Subject: Mobile robots to lift and carry goods carriers

We run several warehouses and want to replace pallet trucks with low mobile robots. Each drives under a loaded carrier, lifts it and takes it to another station. We need about 200 robots a year. We operate and repair them ourselves, so our fitters must be able to change worn tyres and the battery without dismantling the lift. We expect a middle-priced machine.

A carrier with its goods weighs up to 1,000 kg. It stands on four corner legs, with 300 mm clear height underneath, and 900 mm clear between the legs across the robot's way in and 1,200 mm along it. The stations are level. A code label is fixed under the middle of each carrier and on the floor of each station, and the robot must read both.

While it is being carried, every leg must stay 20 mm or more clear of the floor. Our routes have 3 degree ramps and 10 mm sills. In our narrow crossings the robot must turn on the spot within a 1,350 mm circle while the carrier keeps its heading.

We need at least 1.4 m/s with a full load on the level, and a lift in no more than 3 seconds. One charge must last 7 hours of mixed work. Our battery rooms are equipped for 48 V. The robot itself may weigh no more than 400 kg, because that is what our service hoists take.

The halls are dry but dusty, and people walk and work in the same aisles. The robot must meet ISO 3691-4 for driverless industrial trucks.

Please tell us what you propose, and where you see risks.

---

## What the carrier and the floor demand

The robot must pass under 300 mm and between legs 900 mm apart. I aim for 270 mm lowered and a 70 mm lift, so the carrier leaves the floor after 30 mm and its legs end 40 mm up.

- **Lifted weight:** carrier 1,000 kg, top plate 47 kg and lift frame 67 kg give 1,114 × 9.81 = 10.9 kN.
- **Ramp:** 1,359 kg × 9.81 × sin 3° = 698 N.
- **Stop at 1.5 m/s²:** 1,359 × 1.5 = 2.0 kN at the tyres.

## Keeping the drive wheels on the floor

Two driven wheels at mid-length turn the robot on the spot. Castors at both ends carry the rest.

| Option | Result |
|---|---|
| Rigid frame, six contacts | A 10 mm sill under the castors unloads the drive wheels |
| Sprung drive wheels | At a friction of 0.5 a laden stop needs 4 kN on them. The empty robot weighs 3.5 kN, so such springs would lift it off its castors |
| **Two frames hinged on the wheel axis** | Each frame stands on the wheels and its own castors, and grip grows with the load |

I take the hinge. A 10 mm sill under the wheels folds it by about 2 × atan(10/400) = 2.9°, and a ramp by 3°. Rubber-sleeved pins stop it at 3.5°. The wheel gearmotors' 110 mm cases serve as hinge pins, in dry lined bushes. I estimate that the drive wheels keep over 40% of any load; this is still to be tested.

## Lifting from two frames that fold

Four screw jacks would carry 2.7 kN each. They would need four nuts kept in step, and joints at both ends because their feet tilt with the frames. That is many wearing parts for an owner who pays for repairs.

I choose four knees on two rockers, joined by tie rods and pushed by one crank. Arms of 62 mm swing 34.4° either side of level: 2 × 62 × sin 34.4° = 70 mm. A 37 mm crank does this in 139°. Two short profile rails guide the lift frame vertically, and trunnions let it pitch.

The connecting rod's load peaks at about 11.4 kN, 44 mm from the middle of the crank's bearing. That is 502 N m of tilt. A crossed roller bearing of 80 × 120 × 16 mm sees 11.4 + 2 × 502/98 = 21.6 kN, half its static rating. The reducer's shaft floats in a spline and gives torque only.

## Turning under a load that stays still

A central pivot would block the view of the carrier's label. A slewing ring with a 306 mm bore leaves room for an upward camera that does not turn, so no slip ring is needed. Its lens is 95 mm below the label while the lift is down. A second camera reads the floor from 100 mm.

If the carrier rests only on the two ends of the 20 mm top plate, half the load acts up to 298 mm outside the ring: 4,905 × 298 / (770 × 20²/6) = 28 MPa, before holes. A hole's edge triples it to 85, and aluminium 6061-T6 takes that: it yields at 240. It would also take the 51 MPa of a 15 mm plate, but that one would leave the legs too low at a ramp's foot.

## Torque, axis by axis

| Axis | Needed | Given |
|---|---|---|
| Each wheel, 200 mm | 698 × 0.1/2 = 35 N m on the ramp, plus rolling | 2.39 × 20 × 0.92 = 44 N m rated, 132 peak |
| Lift crank | 10.9 kN × 37 mm = 403 N m, plus friction | 2.39 × 280 × 0.85 = 569 N m rated |
| Plate turn | acceleration of the carrier | 1.27 × 304 × 0.83 = 320 N m, 59°/s |
| Castors | 60% of 1,359 kg over four: about 200 kg each | 400 kg each |

The wheel brakes hold 5 × 20 / 0.1 = 1,000 N each, against 698 N of slope in all.

## Pieces for 200 robots a year

This volume pays for lasers, lathes, formed sheet and small moulds, but not for large injection tools.

| Pieces | Material | Process and what it asks |
|---|---|---|
| Floors, side plates, spars | structural steel S355 | Laser, weld, then bore and mill, so that welding cannot move the seats |
| Rocker tubes; arms | structural steel S355 | Turned; laser cut. Bush seats and pin holes are finished after welding |
| Links, tie rods, connecting rod | structural steel S355 | Laser blanks, bored for bushes |
| Pins, trunnions, crank, pinion | alloy steel 42CrMo4 | Turned, the pinion then hobbed; pins, journals and teeth hardened |
| Top plate | aluminium 6061-T6 | Laser blank, finished on the router |
| Wheel rim; tread | cast iron; TPU | Sand cast and turned; moulded on and turned true |
| Covers, fascias | ABS | Vacuum formed: drafted walls, and sheet that thins as it stretches |
| Button pods, arch trims; lamp lenses | ABS; PC | Injection moulded in small tools |
| Sensor brackets, skirts, hood | mild steel S235 | Laser, bent or rolled |
| Electronics tray | aluminium 5052-H32 | Laser and bend |

Gearmotors, slewing ring, rails, castors, battery, drives, lidars and safety controller are bought.

## People in the aisle

A safety lidar at each end watches the path. With one drive dead, laden and downhill, I reckon with 0.28 s of delay and 0.96 m/s² of braking. From 1.6 m/s that takes 1.6 × 0.28 + 1.6²/(2 × 0.96) = 1.8 m, so the field reaches 1.9 m. Rubber safety edges and four stop buttons back it up. A bellows between a fixed hood and a lid on the lift frame keeps hands out of the linkage.

## Leads that cross moving joints

Four leads to the lift frame roll in a C-shaped loop between two clamps. Its radius is 65 mm lowered and 100 mm raised, at least 8 diameters of the thickest lead. Most leads across the hinge lie in slack arches near the floor; the others cross it in loose bends.

## Building it and repairing it

The front frame gets castors, rails and lift drive. The rear frame slides in, and the wheel gearmotors pin the two together. The lift frame is built aside with ring and turn drive, lowered in and pinned. Covers, battery and top plate follow.

A wheel comes off outward after six screws. Eight more part the rim with its tyre from the wheel's disc, and two threaded holes in the disc jack it off. A castor comes off downward after its end's cover and four bolts. The battery leaves through the rear, after cover, fascia and rear lidar. The servo drives are the poor case: they lie under the tray, so covers, top plate, hood and lift frame must come off first. That keeps the height, but stays open: I have to ask whether your fitters can work so. If not, the drives must move out from under the tray.

## Check against the brief

| Target | Verdict |
|---|---|
| 1,000 kg | Lift torque met: about 436 N m with friction, of 569. The front floor plate is to be confirmed in a laden test |
| 300 mm high, 900 mm between legs | Met: 270 mm, and 823.5 mm over the side screws |
| Legs 20 mm clear | 30 mm over a sill. At a ramp's foot 26 mm before the tyres give; they may take 6 of them, which is still to be tested. There the floor under the worst leg rises 31 mm and the plate above it about 18, which leaves about 40 − 31 + 18 = 27. Loaded at its ends, the plate gives 4,905 × 298³ / (3 × 70,000 × 770 × 20³/12) = 1.2 mm, so 26 are left. That is at the legs' inner faces; outward it falls by about 0.3 per 10 mm, so you must tell me how thick the legs are. A 15 mm plate would lie 5 mm lower and give 2.9, which would leave only 19 |
| Turn within 1,350 mm, heading kept | Circle met: 1,200 mm over the bumpers, inside the legs' 1,500 mm circle. The plate turns back at 59°/s at most, so the robot must turn no faster; how true the heading stays is to be tested |
| 1.4 m/s | Met: π × 0.2 × 150/60 = 1.57 m/s at rated motor speed, with 880 N of rated push against some 270 of rolling |
| 3° ramps, 10 mm sills | Fold met. Rated wheel torque has no reserve if rolling takes over 1.4% of the weight. At 2%, common for polyurethane, each wheel needs 48 N m and has 44, so for long ramps, which are to be tested, the wheel motors must grow. To climb a square sill from rest, two castors with 4.0 kN on them need 4.0 × 25.5/27.5 = 3.7 kN of push, and the wheels give 2.6 at peak: sills need a run-up, to be tested. A robot stopped against a sill can't climb it from there, so its computer must back it off and take one, which isn't programmed yet: at 0.5 m/s it brings 1,359 × 0.5²/2 = 170 J, and raising 4.0 kN by 10 mm takes 40 |
| Lift in 3 s | Met: 139° at 64°/s is 2.2 s, which leaves 0.8 for starting and stopping |
| 7 hours, 48 V | Voltage met. 2.4 kWh allows 343 W on average, of which the 24 V units take up to 110. The drives' share is to be worked out from your trips; to be tested |
| 400 kg | Met: 359 kg |
| Read both labels | To be tested: the cameras are made for 100 mm, and read from 100 and 95 |
| Tyres and battery without dismantling the lift | Met |
| Dust | Ring and crank bearing are sealed, bushes run dry; to be tested |
| ISO 3691-4 | To be tested, with stopping distances and safety functions. Open: the plate comes down to 15 mm above the covers, so that gap needs a guard or a watched field |
| Middle price | Not costed |

One more weak spot: skirts and bumper rails are too long to hold on the mill, so their edges depend on brushing the flat blanks, and that step still has to be set up.

design.py (build123d, millimetres) builds the pieces and their assembly, and ends with product, the parts list, where each made piece names the folder of its shop programs. Its other words: bodies: what moves as one, the first standing still; joins: how the copies of a body hold; joints: a tree, each at 0 in the pose drawn; stops: copies that meet at the end of a range; loops: pins that close a linkage; couples: gears, screws, belts and cables; rolls: how it runs on the floor; cables: drawn only; order: each copy with the way it comes from, and how far; show: about six seconds of the product at work; along: threaded on before the wire is fixed; slings: cloth or cord fast to two bodies; bends: pressed aside as the other moves; carries: the load of its use; yearly: how many are made in a year; spec: the ratings, loads, sizes and flows of such a product; drives: what moves each axis; tools: tool points with their payload. Part 1 of 5:

FILE: design.py
"""Lifting warehouse robot. The lidar end is the front (-x), -y is the left side; the origin lies on the floor under the axle."""

import functools
import math

from build123d import *


def sin(a):
    return math.sin(math.radians(a))


def cos(a):
    return math.cos(math.radians(a))


def tan(a):
    return math.tan(math.radians(a))


def circle_of(radius, count, first=0.0, about=(0, 0)):
    return [(about[0] + radius * cos(first + 360 * k / count), about[1] + radius * sin(first + 360 * k / count)) for k in range(count)]


def corners_of(dx, dy, about=(0, 0)):
    return [(about[0] + i * dx / 2, about[1] + j * dy / 2) for i in (-1, 1) for j in (-1, 1)]


def across_x(half):
    """Points on one side of the x axis, and their mirror images."""
    return [*half, *[(x, -y, *r) for x, y, *r in half[::-1]]]


def across_y(half):
    return [*half, *[(-x, y, *r) for x, y, *r in half[::-1]]]


SIDES = (-1, 1)  # left, right
UP = (Align.CENTER, Align.CENTER, Align.MIN)
CUT = Mode.SUBTRACT
PITCH = {3: 0.5, 4: 0.7, 5: 0.8, 6: 1.0, 8: 1.25, 10: 1.5}  # ISO metric coarse
CLEAR = {3: 3.4, 4: 4.5, 5: 5.5, 6: 6.6, 8: 9.0, 10: 11.0}  # ISO 273 medium
LEAD_IN = 0.5
EDGE_BREAK, BRUSHED = 0.4, 0.3  # on cut edges that a hand meets: by a cutter, and by the brush on strips that are rolled
SCREW_DEPTH, GUARD_THREAD = 12, 9  # of a blind M5 and M4 thread

# ---- Body outline; each end is drawn with its nose toward +x
HALF_W, NOSE, NOSE_R = 410, 558, 742
ARC_X = NOSE_R - NOSE  # the nose arc's centre lies this far behind the axle
FACET_X, FACET, NOSE_CORNER_R, SIDE_CORNER_R = 368, 32, 50, 75
HEM, CREASE, DECK, SHOULDER_Z, HUMP = 71, 153, 182, 190, 235
DRAFT, LEAN, SHOULDER = 1.5, 19, 26
WALL, EDGE_R, SHOULDER_R, FOOT_R, SEAM = 3, 7, 30, 5, 12
RAMP_FOOT, RAMP_TOP, RAMP_FOOT_R, RAMP_TOP_R = 122, 45, 12, 60
TAIL, TAIL_RUN, TAIL_R = (374, 226), 10, 14  # where the rear cover's raised part ends
COAMING = [(398, 0), (398, 150), (236, 355), (-20, 355)]
COAMING_TOP, COAMING_DRAFT, COAMING_R = 220, 10, 40
FRONT_OPENING = [(404, 156), (370, 156), (228, 336), (150, 336), (128, 316), (-30, 316)]
REAR_OPENING = [(298, 316), (-30, 316)]  # both leave 26 mm or more round the lift plate; the bellows stands in that gap
OPENING_R = 7
WINDOW = [(356, HEM - 20), (338, CREASE), (329, 175)]  # the fascia's opening: y, z
WINDOW_R, WINDOW_GAP, PANEL_GAP = 6, 0.8, 0.4
ARCH_R = 120  # about the axle, on which the chassis folds
SIDE_SCREW_X, SIDE_SCREW_Z, SIDE_SPOT_D, SIDE_SPOT, TAB_HOLE_Z = (179, 209), 81, 13, 1, 57
FRONT_DECK_SCREW, DECK_SPOT_D, DECK_SPOT = (512, 125), 17, 1
REAR_DECK_SCREW = (499, 192)  # the battery passes between their posts
COVER_HOLE = 6.5  # for M5, with room for the scatter of formed and welded pieces
LIDAR_X, LIDAR_W, LIDAR_BASE, LIDAR_TOP, LIDAR_HOLES = 500, 50, (141, 180), 223, 38
BEZEL, BEZEL_T, BEZEL_HOLE, LIDAR_CUTOUT = (70, 68), 1.5, 52, 56
REAR_LIDAR_X, REAR_LIDAR_Z, SCAN_HEIGHT, SCAN_SLOT = 525, 78, 58, (390, 20, 6)  # the rear lidar sees 175 degrees through a slot of its fascia

# ---- Fascia. A pod's frame: x along the arc, y up, z outward from the arc's centre
POD_ANGLE = 21.4
POCKET_X, POCKET_W, POCKET_FLOOR, POCKET_R, POCKET_BLEND, PANEL_Z, PANEL_T = -4, 112, 138, 10, 1.5, 720, 3
STOP_AT, BUTTON_AT, PANEL_SEAM = (24, 157), (-28, 157), (1, 0.5, 0.4)
LAMP_W, LAMP_H, LAMP_Y, LAMP_R, POD_BACK = 109, 26, 102, 4, 726
LENS_GATE, LENS_GATE_D = (48, LAMP_Y, 735), 4  # a pad on the lens's back, free in the pod's collar
MOULD_WALL, MOULD_DRAFT, GLUE_GAP = 2.5, 1, 0.05
ROOT_R, RIB_ROOT_R, SHUT_OFF = 1.3, 0.6, 4  # inside corners of mouldings; the lean of edges along which the mould's halves shut
LAMP_BOARD, LAMP_BOARD_Y, LAMP_SCREWS = (116, 40), 106, [(-45, 121), (45, 121)]
LAMP_PORTS = {"harness": (0, 14), "stop": (-24, 14), "button": (20, 14), "bumper": (33, 14)}  # plugs on its back
POD_SCREW, POD_SCREW_D, POD_SEAT, POST_Z = (72, 101), 11, 724, 721
RECESS_TOP, RECESS_LOW, RECESS_BACK = (552, 64, 160), (556, 44, 89), (537, 46, 132)  # corners of the camera recess
LIP_X, LIP_HALF, LIP_R, INSERT_BACK = 561, 37, 10, 526
INSERT_FLANGE, INSERT_GATE = [(52, -50), (52, -22), (73, 52, 6)], (0, -25, -13)  # in the camera's plane
SENSOR, SENSOR_EARS, SENSOR_SEAT = (80, 38, 25), 94, 12
SENSOR_TILT = math.degrees(math.atan2(RECESS_LOW[0] - RECESS_BACK[0], RECESS_BACK[2] - RECESS_LOW[2]))
PILOT = 2.4  # for 2.9 mm tapping screws

# ---- Skirts and bumpers
CLEARANCE, FLOOR_T = 25, 10
FLOOR = CLEARANCE + FLOOR_T
SKIRT_T, SKIRT_IN, BAND_Z, SKIRT_END, SKIRT_ARCH_R = 3, 0.5, 46, 346, 121.5
HEM_GAP = 1.5  # under covers and fascias, for the scatter of the formed shells
SKIRT_TOP = HEM - HEM_GAP
SKIRT_Y = HALF_W - SKIRT_IN - SKIRT_T
SKIRT_START = 95
ROLL_FLAT = 5  # a flat between two rolled bends
RAIL_R, RAIL_ANGLE, RAIL_CORNER_R, RAIL_T = 740, 25.3, 111, 3
BUMPER_OUT, BUMPER_Z = 19, (26, 45)
TAB, TAB_Z = (46, 40, 5), 48
CHARGE_Y, CHARGE_Z, CHARGE_SCREW_Y, CHARGE_BLOCK, CHARGE_FACE, CHARGE_COLLAR = 30, 58.5, 56, (130, 22), 565, 14.5
POWER_SWITCH, SERVICE_SOCKET, BUTTON_HOLE = (310, 53), (240, 53), 16.2  # x, z in the rear skirt's right side

# ---- Top plate and well
TOP, PLATE_T, PLATE_NOSE, PLATE_HALF, PLATE_R, PLATE_FACET_X, PLATE_FACET, PLATE_CORNER_R = 270, 20, 520, 385, 630, 331, 30, 40
WELL_D, WELL_T, WELL_STEP_D, WELL_STEP, WELL_BEND = 300, 1.5, 180, 7, 3
PLATE_POCKET, PLATE_POCKET_X, PLATE_POCKET_R = (75, 105, 8), -383, 4
CAP_D, CAP_H, CAP_LEAD_IN = 24, 8, 0.4
CAP_RING, CAP_GROOVE, CAP_HOLLOW = (21, 1.5), (21.5, 2), 18  # an O-ring, squeezed 17%, holds each cap
PLATE_BOLTS, FIXTURE_HOLES = circle_of(210, 8), corners_of(600, 400)
PLATE_DOWELS, PLATE_DOWEL_SEAT, DOWEL_FLOAT = across_y(circle_of(210, 1, 22.5)), 10, 1  # the second dowel floats so far each way in a slot
LINER_SCREWS = [(122 * cos(a), 122 * sin(a)) for a in (120, 230, 338)]  # M10 in the lift plate; they take DIN 580 eye bolts for a crane

# ---- Wheels
WHEEL_D, WHEEL_FACE, WHEEL_W, TREAD_R = 200, 409, 52, 4
AXLE_Z = WHEEL_D / 2
DISC_D, DISC_T, DISC_SEAM_D, DISC_PILOT = 155, 14, 118, (40, 3)
HUB_BOLTS, RIM_BOLTS, JACK_HOLES = circle_of(33.5, 6), circle_of(67.5, 8, 87), circle_of(67.5, 2, 109.5)
RIM_D, RIM_BORE, RIM_LEAD_IN, RIM_RECESS, RIM_THREAD, SPIGOT_H = 185, 116, 2, 10, 14, 2
TRIM_R, TRIM_LIP, TRIM_T = (106, 119), 26, 3
TRIM_DEEP, TRIM_LEG, TRIM_EARS = 50, 100, across_y([(56, 70)])

# ---- Frames
SIDE_Y, THICK, THIN, PLAY = 320, 20, 10, 1  # the side plates' inner face; a fork is two thin cheeks round a thick eye
FORK = THICK + 2 * (THIN + PLAY)
WELD_PLAY = 2  # beside a turned piece that fits between or round two welded walls
SIDE_TOP, SKIM, SKIM_MARGIN, SKIM_R = 184, 0.5, 3, 10  # seats on a welded plate are skimmed so deep, and so far past what stands on them
SPAR_Y, SPAR_EYE_R, SPAR_END, SPAR_CABLE_HOLE = 296, 72, 328, (200, 66)  # the spars' inner face
BIG_BUSH_D, HINGE_FLANGE, EYE_SLOT = 115, (130, 2.5), (45, SPAR_Y - 16)  # the eyes swing in slots of the front floor
HINGE, STOP_PIN, HINGE_SWING, BUFFER_D, BUFFER_BORE = (0, AXLE_Z), (112, AXLE_Z), 3.5, 35, 24.5
STOP_SLOT = (round(BUFFER_D + 2 * math.dist(HINGE, STOP_PIN) * sin(HINGE_SWING), 1), BUFFER_D + 2)
FRONT_FLOOR_END, REAR_FLOOR_END, WHEEL_BAY = 60, 75, 104
FRONT_RIB_X, REAR_RIB_X, REAR_RIB_TOP = -190, 234, 100
CABLE_WAY, CABLE_WAYS, GROMMET_T = (96, 50, 12), across_y([(180, 78)]), 3
CASTOR, CASTOR_H, CASTOR_D, CASTOR_TRAIL, CASTOR_HOLES, TOWER_D, TOWER_T = (400, 262), 105, 75, 25, 72, 159, 5
CASTORS = corners_of(2 * CASTOR[0], 2 * CASTOR[1])
POST_D, POST, PROP, PROP_X, PROP_GAP = 14, (16, 75, 8), (10, 53, 8), 45, 0.5
CABLE_HOLE, CABLE_HOLE_D = (-222, 70), BUFFER_D - 0.5
PIN_D, PIN_FIT, PIN_HEAD, PIN_END, BUSH_D = 25, 0.04, (32, 4), 6, 28
TIGHT_SEAT_D = round(PIN_D - PIN_FIT - 0.05, 2)  # the crank pin and the stop pins are pressed in
CLIP_T, GROOVE_D, GROOVE_W = 1.2, 23.9, 1.3  # DIN 471, 25 mm
REDUCER_D, REDUCER_BOLTS, REDUCER_BACK = 110, circle_of(62.5, 8, 22.5), 70
WHEEL_RATIO = 20

# ---- Lift
STROKE, ARM, LINK, CRANK, CONROD = 70, 62, 78, 37, 124
ROCKER_X, ROCKER_Z, ROCKER_D, ROCKER_BORE = (-284, 170), 125, 50, 26
KNEE_Y, TIE_Y, CONROD_Y, KNEE_REACH = (236, 256), 52, -155, 57
HUB_R, HUB_BORE, CHEEK_R, EYE_R, TIE_H, CONROD_H, BAR_LEAD_IN = 33, ROCKER_D + 0.3, 24, 21, 26, 30, 1
TIE = ROCKER_X[1] - ROCKER_X[0]
SWING = math.degrees(math.asin(STROKE / 2 / ARM))  # the knee arms hang this far below level when lowered
KNEES = [(x + ARM * cos(SWING), ROCKER_Z - STROKE / 2) for x in ROCKER_X]
TIE_PINS = [(x - STROKE / 2, ROCKER_Z - ARM * cos(SWING)) for x in ROCKER_X]
LINK_ANGLE = math.degrees(math.acos((KNEE_REACH - ARM * cos(SWING)) / LINK))
HEADS = [(x + KNEE_REACH, KNEES[0][1] + LINK * sin(LINK_ANGLE)) for x in ROCKER_X]
CRANK_AT, CRANK_D, CRANK_T, CRANK_PILOT, CRANK_BOSS, LIFT_RATIO = (-405, 105), 110, 25, (40, 3), 1, 280
CRANK_BOLTS, BOLT_SINK = circle_of(30, 6)[1:], 10.5
CRANK_FACE = CONROD_Y + THICK / 2 + PLAY
BEARING_BORE, BEARING_D, BEARING_W, BEARING_PITCH, BEARING_SHOULDER = 80, 120, 16, 98, 91  # crossed roller bearing 8016
BEARING_NIP = 0.15  # its rings stand so far proud of journal and seat, so that crank and cap clamp them
BEARING_SEAT = BEARING_W - BEARING_NIP
CRANK_HUB_L, SPLINE, SPLINE_PLAY = BEARING_W + 7, (8, 32, 38, 6), 0.1  # ISO 14: teeth, root, tip, tooth width
BRACKET_Y, BRACKET_T, BRACKET_HALF, BRACKET_BOLTS = CRANK_FACE + CRANK_T, 25, 72, corners_of(106, 106)
BRACKET_X, BRACKET_FEET, BRACKET_DOWELS = (-499, -198), (-488, -322, -212), (-443, -240)
BRACKET_BASE, BRACKET_FOOT, BRACKET_TOP = FLOOR - SKIM, FLOOR + 45, CRANK_AT[1] + 68
BEARING_CAP = (130, CRANK_D + 2 * PLAY)
DOWEL_D, DOWEL_TIGHT, DOWEL_SEAT = 8, 7.97, (8.03, 14)  # pressed into the floor, sliding in the bracket
CRANK_GUARD_T, CRANK_GUARD_SIDE, CRANK_GUARD_BACK = 1.5, (-178, 40), (-337, 110)  # each flange's inner face, and its hem
CRANK_GUARD_X, CRANK_GUARD_Y, CRANK_GUARD_EDGE = (-470, -347), (-173, -122), -94  # the flanges' ends; the top's inner edge
GUIDE_X, GUIDE_Z, GUIDE_H, GUIDE_RAIL, GUIDE_PITCH, GUIDE_HOLES = -105, 89, 30, 160, 60, (36, 32)  # profile rail size 20
RAIL_HOLES, RAIL_W = [(k * GUIDE_PITCH, 0) for k in (-1, 0, 1)], 20
RAIL_SEAT_W, RAIL_SEAT, RAIL_SEAT_R = 24, 2, 4  # its front wall is the rail's datum shoulder
GUIDE_Y, GUIDE_TOP = SIDE_Y + RAIL_SEAT, GUIDE_Z + (STROKE + GUIDE_RAIL) / 2
GUIDE_BOLTS = [(GUIDE_X, GUIDE_Z + STROKE / 2 + along) for along, _ in RAIL_HOLES]
TRUNNION_D, TRUNNION_T, GUIDE_LUG_BOLTS, GUIDE_LUG_THREAD = 64, 8, (-16, 16), 18
GUIDE_LUG_SLOT, GUIDE_WASHER = (CLEAR[8] + 2 * WELD_PLAY, CLEAR[8]), (16, 8.4, 1.6)  # each lug is slid up to its trunnion; ISO 7089
GUIDE_LUG_Y = GUIDE_Y - GUIDE_H - TRUNNION_T - PLAY / 2 - THICK / 2
PROXES = [(GUIDE_X - 28, GUIDE_Z + lift) for lift in (0, STROKE)]  # level with the trunnion at each end, which covers them at any fold of the chassis
LIFT_Z, LIFT_T, LIFT_HALF, LIFT_END, LIFT_HOLE, RING_SEAT = 192, 20, 290, 262, 196, 3
LIFT_TOP = LIFT_Z + LIFT_T
RING_Z = LIFT_TOP - RING_SEAT
LIFT_CORNER, LIFT_CORNER_R, LIFT_CLAMPING = (31, 39), 14, corners_of(480, 400)  # the front corners are cut off, along the coaming
LUG_HALF, GUIDE_LUG_H, GUIDE_LUG_CLAMPING = 28, LIFT_Z + SKIM - GUIDE_Z, [(0, 32), (0, 68)]
SHORT_POST, SIDE_POSTS, LID_POSTS = 29, corners_of(130, 2 * SIDE_Y + THICK, (35, 0)), corners_of(420, 500)
HOOD_X, HOOD_HALF, HOOD_T, HOOD_HEM, HOOD_Z, HOOD_BACK = -400, 146, 3, 184, SIDE_TOP + SHORT_POST, 296
HOOD_WING, HOOD_POSTS = [(-375, HOOD_HALF), (-224, 338, 20), (112, 338, 8), (136, 314, 8), (HOOD_BACK, 314, 8)], across_x([(-325, 195)])  # it follows the covers' opening
HOOD_GAP, BELLOWS_OUT, BELLOWS_FOLDS, BELLOWS_CREASE, BELLOWS_FLANGE = 6, (8, 22), 6, 3, 1  # the first two are measured from the lift plate's edge
LID_Z, LID_T = LIFT_TOP + SHORT_POST, 2


def crank_angle(pin):
    """The crank's angle from +x when the connecting rod's far eye is at pin; the crank pin passes underneath."""
    reach = math.dist(CRANK_AT, pin)
    toward = math.degrees(math.atan2(pin[1] - CRANK_AT[1], pin[0] - CRANK_AT[0]))
    return toward - math.degrees(math.acos((CRANK**2 + reach**2 - CONROD**2) / (2 * CRANK * reach)))


CRANK_LOW = crank_angle(TIE_PINS[0])
CRANK_SWEEP = round(crank_angle((TIE_PINS[0][0] + STROKE, TIE_PINS[0][1])) - CRANK_LOW, 1)
CRANK_PIN = (CRANK_AT[0] + CRANK * cos(CRANK_LOW), CRANK_AT[1] + CRANK * sin(CRANK_LOW))
CONROD_ANGLE = math.degrees(math.atan2(TIE_PINS[0][1] - CRANK_PIN[1], TIE_PINS[0][0] - CRANK_PIN[0]))

# ---- Plate turn
MODULE, RING_TEETH, PINION_TEETH, BACKLASH, PINION_W, PINION_BORE, TURN_RATIO = 3, 152, 20, 0.2, 24, 20, 40
PINION_ANGLE, PINION_Z, KEY, PINION_WASHER = 68, RING_Z + 6, (6, 20), (30, 3)
GEAR_CENTRES = MODULE * (RING_TEETH + PINION_TEETH) / 2
PINION_AT = (GEAR_CENTRES * cos(PINION_ANGLE), GEAR_CENTRES * sin(PINION_ANGLE))
RING_BORE, RING_RACE, RING_H, RING_BOLTS = 306, 384, 35, circle_of(170, 12, 15)
TURN_SPIGOT, TURN_BOLTS, TURN_BOX, TURN_MOTOR_Z = 50, corners_of(48, 48), (70, 100), 128
GUARD_R, GUARD_H, GUARD_T = (240, 44), 33, 3
ORIGIN_PROX, PROX_L, PROX_GAP = (210 * cos(300), 210 * sin(300)), 55, 1.5

# ---- Electrics
PACK, PACK_X, PACK_TONGUE, PACK_EAR, PACK_FOOT_T = (250, 350, 140), 372, (16, 120), (20, 30), 4
PACK_HOLES = across_x([(PACK[0] / 2 + 11, 100)])
DRIVE_AT, DRIVE, DRIVE_HOLES = (-118, 162), (100, 130, 30), (80, 143)
TRAY_X, TRAY_W, TRAY_HALF, TRAY_Z, TRAY_T, TRAY_FOOT = -118, 116, 243, 122, 2, 17
TRAY_TOP = TRAY_Z + TRAY_T
TRAY_SCREWS = corners_of(84, 2 * (TRAY_HALF + TRAY_FOOT - 7), (TRAY_X, 0))
COMPUTER_Y, COMPUTER, COMPUTER_HOLES = 130, (104, 160, 42), (80, 174)
SAFETY_Y, SAFETY, SAFETY_HOLES = -185, (100, 66, 45), (70, 78)
CONVERTER_AT, CONVERTER, CONVERTER_HOLES = (150, 176), (90, 56, 30), (70, 68)
RELAY_BOARD_Y, RELAY_BOARD, RELAY_BOARD_HOLES, BOARD_T, STANDOFF = -62, (108, 140), (98, 130), 1.6, 8
RELAY_PORTS = {"supply": (22, 62), "service": (20, -12), "safety": (-14, -62), "computer": (-22, 62), "signals": (-2, 44), "drives": (46, 0),
               "front left": (-46, -38), "front right": (-46, 38), "rear left": (46, -38), "rear right": (46, 38)}
CONTACTOR_AT, FUSE_AT, SPEAKER_AT, RESISTOR_AT, ANTENNAS = (112, -150), (290, -245), (286, 240), (-240, 372), [(-270, -374), (270, 374)]
SPEAKER_HOLE, CLINCH_HOLE, STANDOFF_HOLE = 34, 5.4, 4.2
CAMERA, CAMERA_HOLES, CAMERA_LENS, CAMERA_LIGHT, CAMERA_SOCKET = (60, 60, 40), corners_of(48, 48), (28, 3), (52, 2), (0, 36, -26)
CAMERA_WINDOW, FLOOR_WINDOW, READING_HEIGHT = CAMERA_LIGHT[0] + 2, (76, 100, 8), 100  # the floor camera sees 100 x 130 mm of floor
CAMERA_BRACKET_X, CAMERA_BRACKET_W, CAMERA_BRACKET_T, CAMERA_FEET = (-74, -44, 33), 66, 3, across_x([(-64, 20)])
LIDAR_SOCKET, SENSOR_SOCKET, STOP_BACK, BUTTON_BACK = (0, -33, 19), (-44, 11, -19.5), -30, -26  # where their leads begin
LIDAR_BRACKET_HALF, LIDAR_BRACKET_Y, LIDAR_BRACKET_W, LIDAR_BRACKET_T, LIDAR_FOOT = 75, 13, 50, 3, 26  # set aside for the depth camera's plug
LIDAR_FEET = corners_of(28, 2 * (LIDAR_BRACKET_HALF + LIDAR_FOOT - 9), (-LIDAR_X, LIDAR_BRACKET_Y))
REAR_BRACKET_HALF, REAR_BRACKET_W = 45, 30  # narrow, to stand between the battery and the charge contacts
REAR_LIDAR_FEET = across_x([(REAR_LIDAR_X, REAR_BRACKET_HALF + LIDAR_FOOT - 9)])
CONTACTOR_HOLES, FUSE_HOLES, SPEAKER_HOLES, RESISTOR_HOLES = [(0, -36), (0, 36)], [(0, -38), (0, 38)], [(-20, -20), (20, 20)], [(-54, 0), (54, 0)]
LOOP_X, LOOP_Y, LOOP_LEADS = (-22, -2), -86, {3: -11.5, 8: -4, 5: 4.5, 4: 11}  # the service loop's lower and upper clamp; diameter and y of the four leads in them
CLAMP, CLAMP_SCREW_Y, CLAMP_SQUEEZE, KEY_NOTCH_D = (44, 10, 10), 17, 0.2, 20  # the lower one lies open between the wheel motor and the tie rod
HANGER, HANGER_Y, HANGER_SCREWS = (20, 96, 6), -110, [(LOOP_X[1], y) for y in (-132, -148)]
HANGER_Z = LIFT_Z - HANGER[2]
LOOP_Z = (FLOOR + CLAMP[1], HANGER_Z - CLAMP[1])
CLAMP_SCREWS = [[(x, LOOP_Y + s * CLAMP_SCREW_Y) for s in SIDES] for x in LOOP_X]


# ======== Ways of drawing ========


def rod(d, z0, z1, at=((0, 0),), mode=Mode.ADD):
    """Round stock, or a hole, along z at each point."""
    with Locations(*[(x, y, z0) for x, y in at]):
        Cylinder(d / 2, z1 - z0, align=UP, mode=mode)


def block(dx, dy, z0, z1, at=((0, 0),), mode=Mode.ADD):
    with Locations(*[(x, y, z0) for x, y in at]):
        Box(dx, dy, z1 - z0, align=UP, mode=mode)


def outline(points, radius=0):
    """A closed outline through (x, y) or (x, y, corner radius)."""
    with BuildSketch() as shape:
        with BuildLine():
            Polyline(*[p[:2] for p in points], close=True)
        make_face()
        for p in points:
            if r := (p[2] if len(p) > 2 else radius):
                fillet(shape.vertices().sort_by_distance((p[0], p[1], 0))[0], r)
    face = shape.sketch.face()
    return face if face.normal_at().Z > 0 else -face


def rounded(dx, dy, radius, about=(0, 0)):
    a, b, c, d = corners_of(dx, dy, about)
    return outline([a, c, d, b], radius)


def section(points):
    """A half section (radius, z), to be revolved about z."""
    return Plane.XZ * outline(points)


def shifted(points, by):
    """An open polyline, moved to its left."""
    normals = [Vector(a[1] - b[1], b[0] - a[0]).normalized() for a, b in zip(points, points[1:])]
    spots = [Vector(*p) + (m + n) * (by / (1 + m.dot(n))) for p, m, n in zip(points, [normals[0], *normals], [*normals, normals[-1]])]
    return [(v.X, v.Y) for v in spots]


def course(start, legs, inset=0.0):
    """The line of a bent strip that sets out along +x and turns left. A leg is a length or (angle, radius)."""
    at, heading, edges = Vector(start[0], start[1] + inset), 0.0, []
    for leg in legs:
        way = Vector(cos(heading), sin(heading))
        if isinstance(leg, tuple):
            angle, r = leg[0], leg[1] - inset
            centre = at + Vector(-way.Y, way.X) * r
            middle, end = (centre + Vector(sin(heading + a), -cos(heading + a)) * r for a in (angle / 2, angle))
            edges.append(Edge.make_three_point_arc(at, middle, end))
            heading += angle
        else:
            end = at + way * leg
            edges.append(Edge.make_line(at, end))
        at = end
    return edges


def strip(start, legs, t):
    """The edge view of that strip, t thick on the inside of its line."""
    outer, inner = course(start, legs), course(start, legs, t)
    return Face(Wire([*outer, *inner, Edge.make_line(outer[0] @ 0, inner[0] @ 0), Edge.make_line(outer[-1] @ 1, inner[-1] @ 1)]))


def folded(points, t):
    """The edge view of a sheet, t thick on the left of the line through the points, bent with an inside radius of t."""
    left = [Vector(b[0] - a[0], b[1] - a[1]).cross(Vector(c[0] - b[0], c[1] - b[1])).Z > 0 for a, b, c in zip(points, points[1:], points[2:])]
    line = [(*p, r) for p, r in zip(points, [0, *[2 * t if turn else t for turn in left], 0])]
    back = [(*p, r) for p, r in zip(shifted(points, t), [0, *[t if turn else 2 * t for turn in left], 0])]
    return outline(line + back[::-1])


def moved(points, by):
    return [(x + by[0], y + by[1]) for x, y in points]


def blind_thread(d, depth):
    """A tapped hole from z = 0 down: the thread, three pitches of core hole, the drill's point."""
    core, floor = (d - PITCH[d]) / 2, depth + 3 * PITCH[d]
    with BuildPart() as hole:
        revolve(section([(0, 0), (d / 2, 0), (d / 2, -depth), (core, -depth), (core, -floor), (0, -floor - core / tan(59))]), Axis.Z)
    return hole.part


def dowel_seat(depth):
    """A reamed hole from z = 0 up, with the drill's point."""
    with BuildPart() as hole:
        revolve(section([(0, 0), (DOWEL_SEAT[0] / 2, 0), (DOWEL_SEAT[0] / 2, depth), (3.9, depth), (0, depth + 3.9 / tan(59))]), Axis.Z)
    return hole.part


def ease(part, diameter, size=LEAD_IN):
    """A lead-in on both ends of each bore of that diameter."""
    chamfer(part.edges().filter_by(GeomType.CIRCLE).filter_by(lambda e: abs(2 * e.radius - diameter) < 1e-3 and e.is_closed), size)


def teeth(count):
    """Involute teeth of 20 degrees, one of them on +x."""
    pitch = MODULE * count / 2
    base, root, tip = pitch * cos(20), pitch - 1.25 * MODULE, pitch + MODULE
    start = max(base, root)

    def half(r):
        a = math.acos(min(base / r, 1))
        return 90 / count + math.degrees(tan(20) - math.radians(20) - math.tan(a) + a - BACKLASH / 4 / pitch)

    def spot(r, a):
        return Vector(r * cos(a), r * sin(a))

    radii, edges = [start + (tip - start) * f for f in (0, 0.15, 0.4, 0.7, 1)], []
    for k in range(count):
        middle, following = 360 * k / count, 360 * (k + 1) / count
        for way in (-1, 1):
            flank = [spot(r, middle + way * half(r)) for r in radii]
            edges.append(Edge.make_spline(flank) if count < 50 else Edge.make_three_point_arc(*flank[::2]))
            if root < start:
                edges.append(Edge.make_line(spot(root, middle + way * half(start)), flank[0]))
        edges.append(Edge.make_line(spot(tip, middle - half(tip)), spot(tip, middle + half(tip))))
        edges.append(Edge.make_line(spot(root, middle + half(start)), spot(root, following - half(start))))
    return Face(Wire(edges))


def facing(at, z, x=None):
    """The place of a piece whose own z points that way."""
    return Plane(origin=at, z_dir=z, x_dir=x or ((1, 0, 0) if abs(z[0]) < 0.9 else (0, 1, 0))).location


def upright(y, t, at=(0, 0), angle=0):
    """The place of a plate, t thick, that stands lengthwise with its middle at y; its own x and y become x and z."""
    return Pos(at[0], y + t / 2, at[1]) * Rot(90, 0, 0) * Rot(0, 0, angle)


ENDS = (Rot(0, 0, 180), Rot(0, 0, 0))  # front, rear
FLIP = Rot(180, 0, 0)


# ======== Covers ========


def nose_corner(inset=0.0, lean=0.0):
    """The centres of the two corner arcs, and the way from the nose arc's centre to the first."""
    side = Vector(FACET_X - SIDE_CORNER_R * tan(FACET / 2), HALF_W - SIDE_CORNER_R)
    out, along = Vector(sin(FACET), cos(FACET)), Vector(cos(FACET), -sin(FACET))
    p = side + out * (SIDE_CORNER_R - NOSE_CORNER_R) + Vector(ARC_X, 0)
    p += along * (math.sqrt(p.dot(along) ** 2 - p.dot(p) + (NOSE_R - lean - NOSE_CORNER_R) ** 2) - p.dot(along))
    return p - Vector(ARC_X, 0), side, p.normalized()


def plan(inset, lean=0.0):
    """One end of the body from above; lean sets the nose back further."""
    first, second, way = nose_corner(inset, lean)
    out, r1, r2 = Vector(sin(FACET), cos(FACET)), NOSE_CORNER_R - inset, SIDE_CORNER_R - inset
    right = [Vector(-30, HALF_W - inset), second + Vector(0, r2), second + out * r2, first + out * r1, first + way * r1]
    left = [Vector(p.X, -p.Y) for p in right]
    with BuildLine() as rim:
        for (a, b, c, d, e), hand in ((right, 1), (left, -1)):
            Line(a, b)
            RadiusArc(b, c, hand * r2)
            Line(c, d)
            RadiusArc(d, e, hand * r1)
        RadiusArc(right[-1], left[-1], NOSE_R - inset - lean)
        Line(right[0], left[0])
    return Face(Wire(rim.line.edges()))


@functools.cache
def walls(t):
    """The drafted walls with their leaning nose and shoulders, t under the outer skin."""
    crease, shoulder, top = CREASE - t * tan((LEAN + DRAFT) / 2), SHOULDER_Z - t * tan((SHOULDER + DRAFT) / 2), HUMP + 15
    lean = (shoulder - crease) * (tan(LEAN) - tan(DRAFT))
    rows = [(HEM - 25, 0, 0), (crease, 0, 0), (shoulder, 0, lean), (top, (top - shoulder) * (tan(SHOULDER) - tan(DRAFT)), lean)]
    with BuildPart() as solid:
        loft([Pos(0, 0, z) * plan(t + (z - HEM) * tan(DRAFT) + more, back) for z, more, back in rows], ruled=True)
        fillet([e for e in solid.edges() if abs(e.center().Z - shoulder) < 0.01 and e.center().X > 0], SHOULDER_R - t)
    return solid.part


def coaming(t):
    """The raised wall round the lift on the front deck."""
    levels = []
    for z in (DECK - 15, COAMING_TOP - t):
        inset = t / cos(COAMING_DRAFT) + (z - DECK) * tan(COAMING_DRAFT)
        a, b, c = shifted(COAMING, inset)[1:]
        levels.append(Pos(0, 0, z) * outline(across_x([(*a, COAMING_R - inset), (*b, COAMING_R - inset), c])))
    with BuildPart() as solid:
        loft(levels, ruled=True)
        fillet([e for e in solid.edges().group_by(Axis.Z)[-1] if e.center().X > 0], EDGE_R - t)
    return solid.part


@functools.cache
def cover_body(front, t):
    """The solid under a cover's outer skin (t = 0), or under its inner skin (t = WALL)."""
    rise = [(RAMP_FOOT, DECK), (RAMP_TOP, HUMP), (-40, HUMP)] if front else [(TAIL[0] + TAIL_RUN, DECK), TAIL, (-40, HUMP + 1)]
    a, b, c, d = shifted([(NOSE + 20, DECK), *rise], t)
    roof = outline([a, (*b, RAMP_FOOT_R + t), (*c, (RAMP_TOP_R if front else TAIL_R) - t), d, (d[0], 0), (a[0], 0)])
    shell, raised = walls(t), coaming(t)
    with BuildPart() as solid:
        add(shell)
        extrude(Plane.XZ * roof, HALF_W + 20, both=True, mode=Mode.INTERSECT)
        tops = [f for f in solid.faces() if abs(f.normal_at().Y) < 1e-4 and f.bounding_box().min.Z > DECK - t - 0.1]
        fillet([e for f in tops for e in f.edges() if e.center().X > -29 and sum(e in g.edges() for g in tops) == 1], EDGE_R - t)
        if front:
            add(raised)
            fillet(solid.edges(Select.NEW), FOOT_R + t)
    return solid.part


def window(gap=0.0):
    """The fascia's opening, seen from the nose: y, z."""
    low, kink, top, _ = shifted([*WINDOW, (0, WINDOW[-1][1])], gap)
    return outline(across_y([low, kink, (*top, WINDOW_R + 0.5 - gap)]))


def arch():
    """The wheel's cut-out, seen from the side: x, z."""
    with BuildSketch() as shape:
        with Locations((0, AXLE_Z)):
            Circle(ARCH_R)
            Rectangle(2 * ARCH_R, AXLE_Z, align=(Align.CENTER, Align.MAX))
    return shape.sketch.face()


def lift_opening(front):
    return outline(across_x(FRONT_OPENING if front else REAR_OPENING), OPENING_R)


def lidar_recess():
    return rounded(BEZEL[0] + 2, BEZEL[1] + 2, 4, (LIDAR_X, 0))


def lidar_cutout():
    return rounded(LIDAR_CUTOUT, LIDAR_CUTOUT, 4, (LIDAR_X, 0))


def deck_screws(front):
    return across_x([FRONT_DECK_SCREW if front else REAR_DECK_SCREW])


def cover(front):
    outer, inner = cover_body(front, 0), cover_body(front, WALL)
    with BuildPart() as shell:
        add(outer)
        with Locations((SEAM / 2, 0, HEM)):
            Box(NOSE + 20, 2 * HALF_W + 20, HUMP, align=(Align.MIN, Align.CENTER, Align.MIN), mode=Mode.INTERSECT)
        add(inner, mode=CUT)
        extrude(Pos(0, 0, DECK - 8) * lift_opening(front), HUMP, mode=CUT)
        extrude(Plane.YZ.offset(NOSE - 120) * window(), 140, mode=CUT)
        extrude(Plane.XZ * arch(), HALF_W + 20, both=True, mode=CUT)
        with Locations(*[(x, 0, SIDE_SCREW_Z) for x in SIDE_SCREW_X]):
            Cylinder(COVER_HOLE / 2, 2 * HALF_W + 20, rotation=(90, 0, 0), mode=CUT)
        with Locations(*[facing((x, s * HALF_W, SIDE_SCREW_Z), (0, s, 0)) for s in SIDES for x in SIDE_SCREW_X]):
            rod(SIDE_SPOT_D, -SIDE_SPOT, 0, mode=CUT)
        rod(COVER_HOLE, DECK - 2 * WALL, DECK, deck_screws(front), CUT)
        rod(DECK_SPOT_D, DECK - DECK_SPOT, DECK + 1, deck_screws(front), CUT)
        if front:
            extrude(Pos(0, 0, DECK - BEZEL_T) * lidar_recess(), WALL, mode=CUT)
            extrude(Pos(0, 0, DECK - 2 * WALL) * lidar_cutout(), 3 * WALL, mode=CUT)
    return shell.part


def make_front_cover():
    return cover(True)


def make_rear_cover():
    return cover(False)


def make_lidar_bezel():
    with BuildPart() as bezel:
        extrude(rounded(*BEZEL, 3), BEZEL_T)
        extrude(rounded(BEZEL_HOLE, BEZEL_HOLE, 2), BEZEL_T, mode=CUT)
    return bezel.part


# ======== Fascia; the rear end carries the same one, with the lidar's slot in place of the camera's notch ========


def pod_plane(side):
    a = side * POD_ANGLE
    return Plane(origin=(-ARC_X, 0, 0), x_dir=(-sin(a), cos(a), 0), z_dir=(cos(a), sin(a), 0))


def pocket(side, more=0.0):
    return Pos(side * POCKET_X, 0) * outline(across_y([(POCKET_W / 2 + more, POCKET_FLOOR - more, POCKET_R + more), (POCKET_W / 2 + more, DECK + 10)]))


def lamp(more=0.0):
    return rounded(LAMP_W + 2 * more, LAMP_H + 2 * more, LAMP_R + more, (0, LAMP_Y))


def camera_notch(more=0.0):
    """The central cut-out, seen from the nose: y, z."""
    low, kink, top, _ = shifted([(RECESS_LOW[1], HEM - 20), RECESS_LOW[1:], RECESS_TOP[1:], (0, RECESS_TOP[2])], -more)
    return outline(across_y([low, kink, (*top, 3 + more)]))


def scan_slot():
    """Seen from the nose: y, z."""
    return rounded(*SCAN_SLOT, (0, REAR_LIDAR_Z + SCAN_HEIGHT))


def fascia(opening):
    outer, inner = walls(0), walls(WALL)
    with BuildPart() as panel:
        extrude(Plane.YZ.offset(NOSE - 120) * window(WINDOW_GAP), 140)
        split(bisect_by=Plane.XY.offset(HEM))
        add(outer, mode=Mode.INTERSECT)
        add(inner, mode=CUT)
        extrude(Plane.YZ.offset(NOSE - 50) * opening, 60, mode=CUT)
        for side in SIDES:
            pod = pod_plane(side).offset(PANEL_Z - 10)
            extrude(pod * pocket(side), 50, mode=CUT)
            extrude(pod * lamp(0.3), 50, mode=CUT)
            with Locations(pod.location):
                rod(POD_SCREW_D, 0, 50, [(side * POD_SCREW[0], POD_SCREW[1])], CUT)
    return panel.part


def make_front_fascia():
    return fascia(camera_notch())


def make_rear_fascia():
    return fascia(scan_slot())


def pod_screw(side):
    return side * POD_SCREW[0], POD_SCREW[1]


POD_TOP = WINDOW[-1][1] - 1
POD_SHUT_OFF = Plane((0, POD_TOP, POD_BACK), z_dir=(0, -cos(SHUT_OFF), sin(SHUT_OFF)))  # the open top of the pocket


def pod_hollows(side):
    """The buttons' pocket, the seam round their panel, and the screw's cup, which open outward."""
    seat = Pos(*pod_screw(side), POD_SEAT) * Circle(POD_SCREW_D / 2 - 0.2)
    seam = pocket(side, -2 * POCKET_BLEND) - pocket(side, -2 * POCKET_BLEND - PANEL_SEAM[0])
    with BuildPart() as hollows:
        extrude(Pos(0, 0, PANEL_Z) * pocket(side, -0.3), 30, taper=-MOULD_DRAFT)
        fillet(hollows.edges().group_by(Axis.Z)[0].filter_by(lambda e: e.center().Y < DECK), POCKET_BLEND)
        extrude(Pos(0, 0, PANEL_Z) * seam, PANEL_SEAM[1], dir=(0, 0, -1))
        fillet(hollows.edges().group_by(Axis.Z)[0].filter_by(lambda e: e.center().Y < DECK), PANEL_SEAM[2])
        extrude(seat, 20, taper=-MOULD_DRAFT)
        fillet(hollows.edges().filter_by_position(Axis.Z, POD_SEAT - 0.01, POD_SEAT + 0.01), RIB_ROOT_R / 2)
    return hollows.part


def pod_walls(side):
    """The pocket, the screw's cup and the lamp's collar, still solid."""
    back, cup = Pos(0, 0, POD_BACK), Pos(*pod_screw(side)) * Rot(0, 0, 90) * Circle(POD_SCREW_D / 2 + MOULD_WALL)
    with BuildPart() as solid:
        for shape, low in ((pocket(side, MOULD_WALL), PANEL_Z - PANEL_T), (cup, POST_Z)):
            extrude(back * shape, 15, taper=MOULD_DRAFT)
            extrude(back * shape, POD_BACK - low, dir=(0, 0, -1), taper=MOULD_DRAFT)
        fillet(solid.edges().group_by(Axis.Z)[0].filter_by(lambda e: e.center().Y < DECK), POCKET_BLEND + MOULD_WALL)
        extrude(back * lamp(1.8), 15, taper=MOULD_DRAFT)
    return solid.part


def button_pod(side):
    """The pocket for the buttons, the lamp's collar and the fascia's screw cup, on one flange; bonded behind the fascia."""
    room, hollows, upstands = pod_plane(side).location.inverse() * walls(WALL + GLUE_GAP), pod_hollows(side), pod_walls(side)
    back, (x, y) = Pos(0, 0, POD_BACK), pod_screw(side)
    flange = rounded(POCKET_W + 12, POCKET_FLOOR - 76, 5, (side * POCKET_X / 2, (POCKET_FLOOR + 92) / 2)) + Pos(x - side * 10, y) * Rectangle(16, 12)
    with BuildPart() as boss:
        revolve(section([(0, 0), (4, 0), (4, MOULD_WALL), (3.15, MOULD_WALL, RIB_ROOT_R), (3, 9), (0, 9)]), Axis.Z)
    with BuildPart() as pod:
        block(2 * POCKET_W, 2 * POCKET_W, POD_BACK, POD_BACK + MOULD_WALL, [(0, POCKET_FLOOR)])
        add(upstands)
        fillet([e for f in pod.faces().sort_by(SortBy.AREA)[-2:] for wire in f.inner_wires() for e in wire.edges() if e.center().Y < DECK], ROOT_R)
        extrude(back * flange, 2 * MOULD_WALL, both=True, mode=Mode.INTERSECT)
        add(upstands)
        with Locations(*[(*p, POD_BACK) for p in LAMP_SCREWS]):
            add(boss.part)
        split(bisect_by=Plane.XZ.offset(-POD_TOP))
        split(bisect_by=POD_SHUT_OFF)
        add(room, mode=Mode.INTERSECT)
        add(hollows, mode=CUT)
        extrude(back * lamp(-1.8), 15, taper=-MOULD_DRAFT, mode=CUT)
        rod(22.3, PANEL_Z - PANEL_T, PANEL_Z, [(side * STOP_AT[0], STOP_AT[1])], CUT)
        rod(BUTTON_HOLE, PANEL_Z - PANEL_T, PANEL_Z, [(side * BUTTON_AT[0], BUTTON_AT[1])], CUT)
        rod(PILOT, POD_BACK, POD_BACK + 15, LAMP_SCREWS, CUT)
        rod(COVER_HOLE, POST_Z, POD_SEAT, [(x, y)], CUT)
    return pod.part


def make_left_pod():
    return button_pod(1)


def make_right_pod():
    return button_pod(-1)


def behind_lens(t):
    """The nose, t under its skin, in a pod's frame."""
    with BuildPart() as nose:
        revolve(outline([(0, 0), (NOSE_R - t + HEM * tan(DRAFT), 0), (NOSE_R - t - (CREASE - HEM) * tan(DRAFT), CREASE), (0, CREASE)]), Axis.Y)
    return nose.part


def make_lamp_lens():
    outer, inner, pad = behind_lens(0), behind_lens(WALL), Pos(*LENS_GATE) * Circle(LENS_GATE_D / 2)
    with BuildPart() as lens:
        extrude(Pos(0, 0, POD_BACK) * lamp(), 20)
        add(outer, mode=Mode.INTERSECT)
        add(inner, mode=CUT)
        extrude(pad, WALL, taper=-SHUT_OFF)
    return lens.part


def make_lamp_board():
    with BuildPart() as board:
        extrude(rounded(*LAMP_BOARD, 2), BOARD_T)
        rod(3.2, 0, BOARD_T, [(x, y - LAMP_BOARD_Y) for x, y in LAMP_SCREWS], CUT)
    return board.part


SENSOR_PLANE = Plane(origin=((RECESS_LOW[0] + RECESS_BACK[0]) / 2, 0, (RECESS_LOW[2] + RECESS_BACK[2]) / 2), x_dir=(0, 1, 0), z_dir=(cos(SENSOR_TILT), 0, sin(SENSOR_TILT)))


def behind_insert(t):
    """All that lies t or more behind the insert's face, in the camera's frame."""
    room, (top, low, back) = walls(WALL + GLUE_GAP + t), (Vector(*p) for p in (RECESS_TOP, RECESS_LOW, RECESS_BACK))
    cheek = (low - back).cross(top - back).normalized()
    with BuildPart() as funnel:
        block(80, 200, HEM - 20, DECK + 20, [(back.X + 30, 0)])
        for y, normal in ((0, SENSOR_PLANE.z_dir), (0, Vector(top.Z - back.Z, 0, back.X - top.X)), (back.Y, cheek), (-back.Y, Vector(cheek.X, -cheek.Y, cheek.Z))):
            split(bisect_by=Plane((back.X, y, back.Z), z_dir=normal).offset(-t))
        fillet(funnel.edges().filter_by(lambda e: min(v.X for v in e.vertices()) < back.X + 1), ROOT_R + t)
    side, foot = low.Y - PANEL_GAP, HEM - 15
    rim = shifted(across_x([(INSERT_BACK, side + 1), (low.X, side - 0.1), (LIP_X, LIP_HALF)]), -t)
    with BuildPart() as lip:
        extrude(Pos(0, 0, foot) * outline([(*p, (LIP_R - t) * (k in (2, 3))) for k, p in enumerate(rim)]), low.Z - t - foot)
        split(bisect_by=SENSOR_PLANE.offset(-t), keep=Keep.BOTTOM)
        if t:  # the inside corners of its hollow
            fillet(lip.edges().filter_by(lambda e: e.center().X > INSERT_BACK + 1 and e.center().Z > foot + 1), ROOT_R)
    with BuildPart() as body:
        block(60, 240, HEM - 25, DECK + 5, [(NOSE - 25, 0)])
        add(room, mode=Mode.INTERSECT)
        if t:  # the crease behind the flange
            fillet(body.edges().filter_by(GeomType.CIRCLE).filter_by_position(Axis.Z, CREASE - WALL, CREASE), LIP_R)
        add(funnel.part, mode=CUT)
        if t:  # the inside corner between flange and funnel
            fillet(body.edges(Select.NEW), ROOT_R)
        add(lip.part)
        if not t:  # the lip's root, which stays clear of the fascia's edge
            fillet(body.edges(Select.NEW).filter_by(lambda e: e.center().Z > foot + 1), RIB_ROOT_R)
    return SENSOR_PLANE.location.inverse() * body.part

def make_sensor_insert():
    """The funnel round the tilted depth camera, with its lip; bonded behind the fascia."""
    face, back, ears = behind_insert(0), behind_insert(MOULD_WALL), across_y([(SENSOR_EARS / 2, 0)])
    bosses = [Pos(*p, -SENSOR_SEAT) * Circle(3) for p in ears] + [Pos(*INSERT_GATE) * Circle(1.8)]
    with BuildPart() as insert:
        extrude(outline(across_y(INSERT_FLANGE)), 40, both=True)
        add(back, mode=CUT)
        for boss in bosses:
            extrude(boss, 25, taper=-MOULD_DRAFT)
        add(face, mode=Mode.INTERSECT)
        split(bisect_by=Plane(SENSOR_PLANE.location.inverse() * Pos(0, 0, HEM)))
        rod(PILOT, -SENSOR_SEAT, -3, ears, CUT)
        extrude(rounded(SENSOR[0] + 1.6, SENSOR[1] + 1.6, 4.8), -SENSOR_SEAT, mode=CUT)
    return insert.part


# ======== Skirts and bumpers ========


def skirt_legs():
    """The skirt's outer line from the left wheel round the nose to the right wheel."""
    way = nose_corner()[2]
    half = math.degrees(math.atan2(way.Y, way.X)) - math.degrees(ROLL_FLAT / NOSE_R)
    nose, first, second = (r - SKIRT_IN for r in (NOSE_R, NOSE_CORNER_R, SIDE_CORNER_R))
    y = nose * sin(half) + ROLL_FLAT * cos(half) + first * (cos(FACET) - sin(half)) + second * (1 - cos(FACET))
    facet = (HALF_W - SKIRT_IN - y) / sin(FACET)
    x = nose * cos(half) - ARC_X - ROLL_FLAT * sin(half) - first * (cos(half) - sin(FACET)) - facet * cos(FACET) - second * sin(FACET)
    legs = [x - SKIRT_START, (FACET, second), facet, (90 - FACET - half, first), ROLL_FLAT]
    return [*legs, (2 * half, nose), *legs[::-1]]


RAIL_Y = RAIL_R * sin(RAIL_ANGLE) + ROLL_FLAT * cos(RAIL_ANGLE) + RAIL_CORNER_R * (1 - sin(RAIL_ANGLE))
RAIL_SIDE = [(RAIL_R - RAIL_CORNER_R) * cos(RAIL_ANGLE) - ARC_X - ROLL_FLAT * sin(RAIL_ANGLE) - SKIRT_END, (90 - RAIL_ANGLE, RAIL_CORNER_R), ROLL_FLAT]
RAIL_LEGS = [*RAIL_SIDE, (2 * RAIL_ANGLE, RAIL_R), *RAIL_SIDE[::-1]]
RAIL_START = (SKIRT_END, -RAIL_Y)
BUMPER_LEAD, BUMPER_HOLE = (SKIRT_END + 14, 40), 6  # x, z of the bumper's lead through the rail


def long_edges(band, t):
    """The upper and lower edges of an upright band of that thickness."""
    return band.edges().filter_by(Axis.Z, reverse=True).filter_by(lambda e: e.length > t + 1)


def skirt(front):
    with BuildPart() as band:
        extrude(Pos(0, 0, CLEARANCE) * strip((SKIRT_START, SKIRT_IN - HALF_W), skirt_legs(), SKIRT_T), SKIRT_TOP - CLEARANCE, dir=(0, 0, 1))
        block(NOSE, 3 * HALF_W, 0, BAND_Z, [(SKIRT_END + NOSE / 2, 0)], CUT)
        with Locations(Rot(90, 0, 0)):
            rod(2 * SKIRT_ARCH_R, -HALF_W, HALF_W, [(0, AXLE_Z)], CUT)
            chamfer(long_edges(band, SKIRT_T) + band.edges().filter_by(Axis.Z).group_by(Axis.Z)[0], BRUSHED)
            rod(4, -HALF_W, HALF_W, [(x, TAB_HOLE_Z) for x in SIDE_SCREW_X], CUT)
        if not front:
            with Locations(Plane.YZ.location):
                rod(CHARGE_COLLAR + 0.5, NOSE - 20, NOSE, across_y([(CHARGE_Y, CHARGE_Z)]), CUT)
                rod(3, NOSE - 20, NOSE, across_y([(CHARGE_SCREW_Y, CHARGE_Z)]), CUT)
            with Locations(Rot(90, 0, 0)):
                rod(BUTTON_HOLE, -HALF_W, 0, [POWER_SWITCH, SERVICE_SOCKET], CUT)
    return band.part


def make_front_skirt():
    return skirt(True)


def make_rear_skirt():
    return skirt(False)


def make_bumper_rail():
    with BuildPart() as rail:
        extrude(Pos(0, 0, CLEARANCE) * strip(RAIL_START, RAIL_LEGS, RAIL_T), BAND_Z - CLEARANCE, dir=(0, 0, 1))
        chamfer(long_edges(rail, RAIL_T), BRUSHED)
        with Locations(Rot(90, 0, 0)):
            rod(BUMPER_HOLE, -HALF_W, HALF_W, [BUMPER_LEAD], CUT)
    return rail.part


def make_bumper():
    """A hollow rubber safety edge on a foot; the switch strip lies inside."""
    low, high = BUMPER_Z
    profile = outline([(0, low), (BUMPER_OUT, low, 8), (BUMPER_OUT, high - 2, 8), (8, high - 2), (7, high, 1), (0, high)])
    start = Plane(origin=(*RAIL_START, 0), x_dir=(0, -1, 0), z_dir=(-1, 0, 0))
    with BuildPart() as edge:
        sweep(start * profile, Wire(course(RAIL_START, RAIL_LEGS)))
    return edge.part


TAB_TAPS = [(x - sum(SIDE_SCREW_X) / 2, SIDE_SCREW_Z) for x in SIDE_SCREW_X]


def make_cover_tab():
    with BuildPart() as tab:
        extrude(rounded(TAB[0], TAB[1], 3, (0, TAB_Z + TAB[1] / 2)), TAB[2])
        rod(5, 0, TAB[2], TAB_TAPS, CUT)
    return tab.part


# ======== Top plate ========


def plate_outline():
    run = PLATE_NOSE - PLATE_FACET_X + 20
    blank = outline(across_y(across_x([(PLATE_FACET_X, PLATE_HALF), (PLATE_FACET_X + run, PLATE_HALF - run * tan(PLATE_FACET))])))
    with BuildSketch() as shape:
        add(blank)
        for end in SIDES:
            with Locations((end * (PLATE_NOSE - PLATE_R), 0)):
                Circle(PLATE_R, mode=Mode.INTERSECT)
        fillet(shape.vertices().filter_by(lambda v: abs(v.Y) > 1), PLATE_CORNER_R)
    return shape.sketch.face()


def plate_pocket():
    return rounded(*PLATE_POCKET[:2], PLATE_POCKET_R, (PLATE_POCKET_X, 0))


def dowel_slot():
    """It points at the first dowel, and has the same play across."""
    with BuildSketch() as shape, Locations(PLATE_DOWELS[1]):
        SlotCenterToCenter(2 * DOWEL_FLOAT, DOWEL_SEAT[0])
    return shape.sketch.face()


def make_top_plate():
    """One dowel places it on the slewing ring, and the other clocks it."""
    slot = dowel_slot()
    with BuildPart() as plate:
        extrude(plate_outline(), PLATE_T, dir=(0, 0, 1))
        rod(WELL_D, 0, PLATE_T, mode=CUT)
        extrude(Pos(0, 0, PLATE_T) * plate_pocket(), -PLATE_POCKET[2], mode=CUT)
        rod(DOWEL_SEAT[0], 0, PLATE_DOWEL_SEAT, PLATE_DOWELS[:1], CUT)
        extrude(slot, PLATE_DOWEL_SEAT, dir=(0, 0, 1), mode=CUT)
        levels = plate.edges().group_by(Axis.Z)
        chamfer(levels[0] + levels[-1], EDGE_BREAK)
        rod(CAP_D, PLATE_T - CAP_H, PLATE_T, PLATE_BOLTS + FIXTURE_HOLES, CUT)
        chamfer(plate.edges(Select.LAST).filter_by(GeomType.CIRCLE).group_by(Axis.Z)[-1], CAP_LEAD_IN)
        rod(CLEAR[10], 0, PLATE_T, PLATE_BOLTS, CUT)
        rod(6, 0, PLATE_T, FIXTURE_HOLES, CUT)  # M6, for a carrier's locators
    return plate.part


CAP_R, CAP_ROOF = CAP_D / 2 - 0.1, 2
CAP_GROOVE_Z = (CAP_H - CAP_GROOVE[1]) / 2


def make_plate_cap():
    low, high, root, hollow = CAP_GROOVE_Z, CAP_GROOVE_Z + CAP_GROOVE[1], CAP_GROOVE[0] / 2, CAP_HOLLOW / 2
    with BuildPart() as cap:
        revolve(section([(0, CAP_H), (CAP_R - CAP_LEAD_IN, CAP_H), (CAP_R, CAP_H - CAP_LEAD_IN), (CAP_R, high), (root, high), (root, low), (CAP_R, low),
                         (CAP_R, CAP_LEAD_IN), (CAP_R - CAP_LEAD_IN, 0), (hollow, 0), (hollow, CAP_H - CAP_ROOF), (0, CAP_H - CAP_ROOF)]), Axis.Z)
    return cap.part


def make_cap_ring():
    with BuildPart() as ring:
        Torus((CAP_GROOVE[0] + CAP_D) / 4, CAP_RING[1] / 2)
    return ring.part


LINER_TOP = TOP - PLATE_T - 1 - RING_Z
LINER_INSIDE = [(0, WELL_T - WELL_STEP), (WELL_STEP_D / 2 - 1, WELL_T - WELL_STEP), (WELL_STEP_D / 2 + 3, WELL_T), (WELL_D / 2 - 0.5, WELL_T), (WELL_D / 2, LINER_TOP)]


def make_well_liner():
    """Stands still on the lift frame, inside the slewing ring."""
    inner = [(*p, r) for p, r in zip(LINER_INSIDE, (0, WELL_BEND, WELL_BEND + WELL_T, WELL_BEND, 0))]
    outer = [(*p, r) for p, r in zip(shifted(LINER_INSIDE, -WELL_T), (0, WELL_BEND + WELL_T, WELL_BEND, WELL_BEND + WELL_T, 0))]
    with BuildPart() as liner:
        revolve(section(outer + inner[::-1]), Axis.Z)
        rod(CAMERA_WINDOW, -WELL_STEP, 0, mode=CUT)
        rings = liner.edges().filter_by(GeomType.CIRCLE)
        chamfer([rings.group_by(Axis.Z)[-1].sort_by(SortBy.RADIUS)[0], rings.group_by(SortBy.RADIUS)[0].sort_by(Axis.Z)[-1]], EDGE_BREAK)
        rod(CLEAR[4], -WELL_STEP, WELL_T, CAMERA_HOLES, CUT)
        rod(CLEAR[10], 0, WELL_T, LINER_SCREWS, CUT)
    return liner.part


# ======== Wheels; z = 0 is the outer face, and +z points away from the robot ========

RIM_FACE = RIM_RECESS - DISC_T
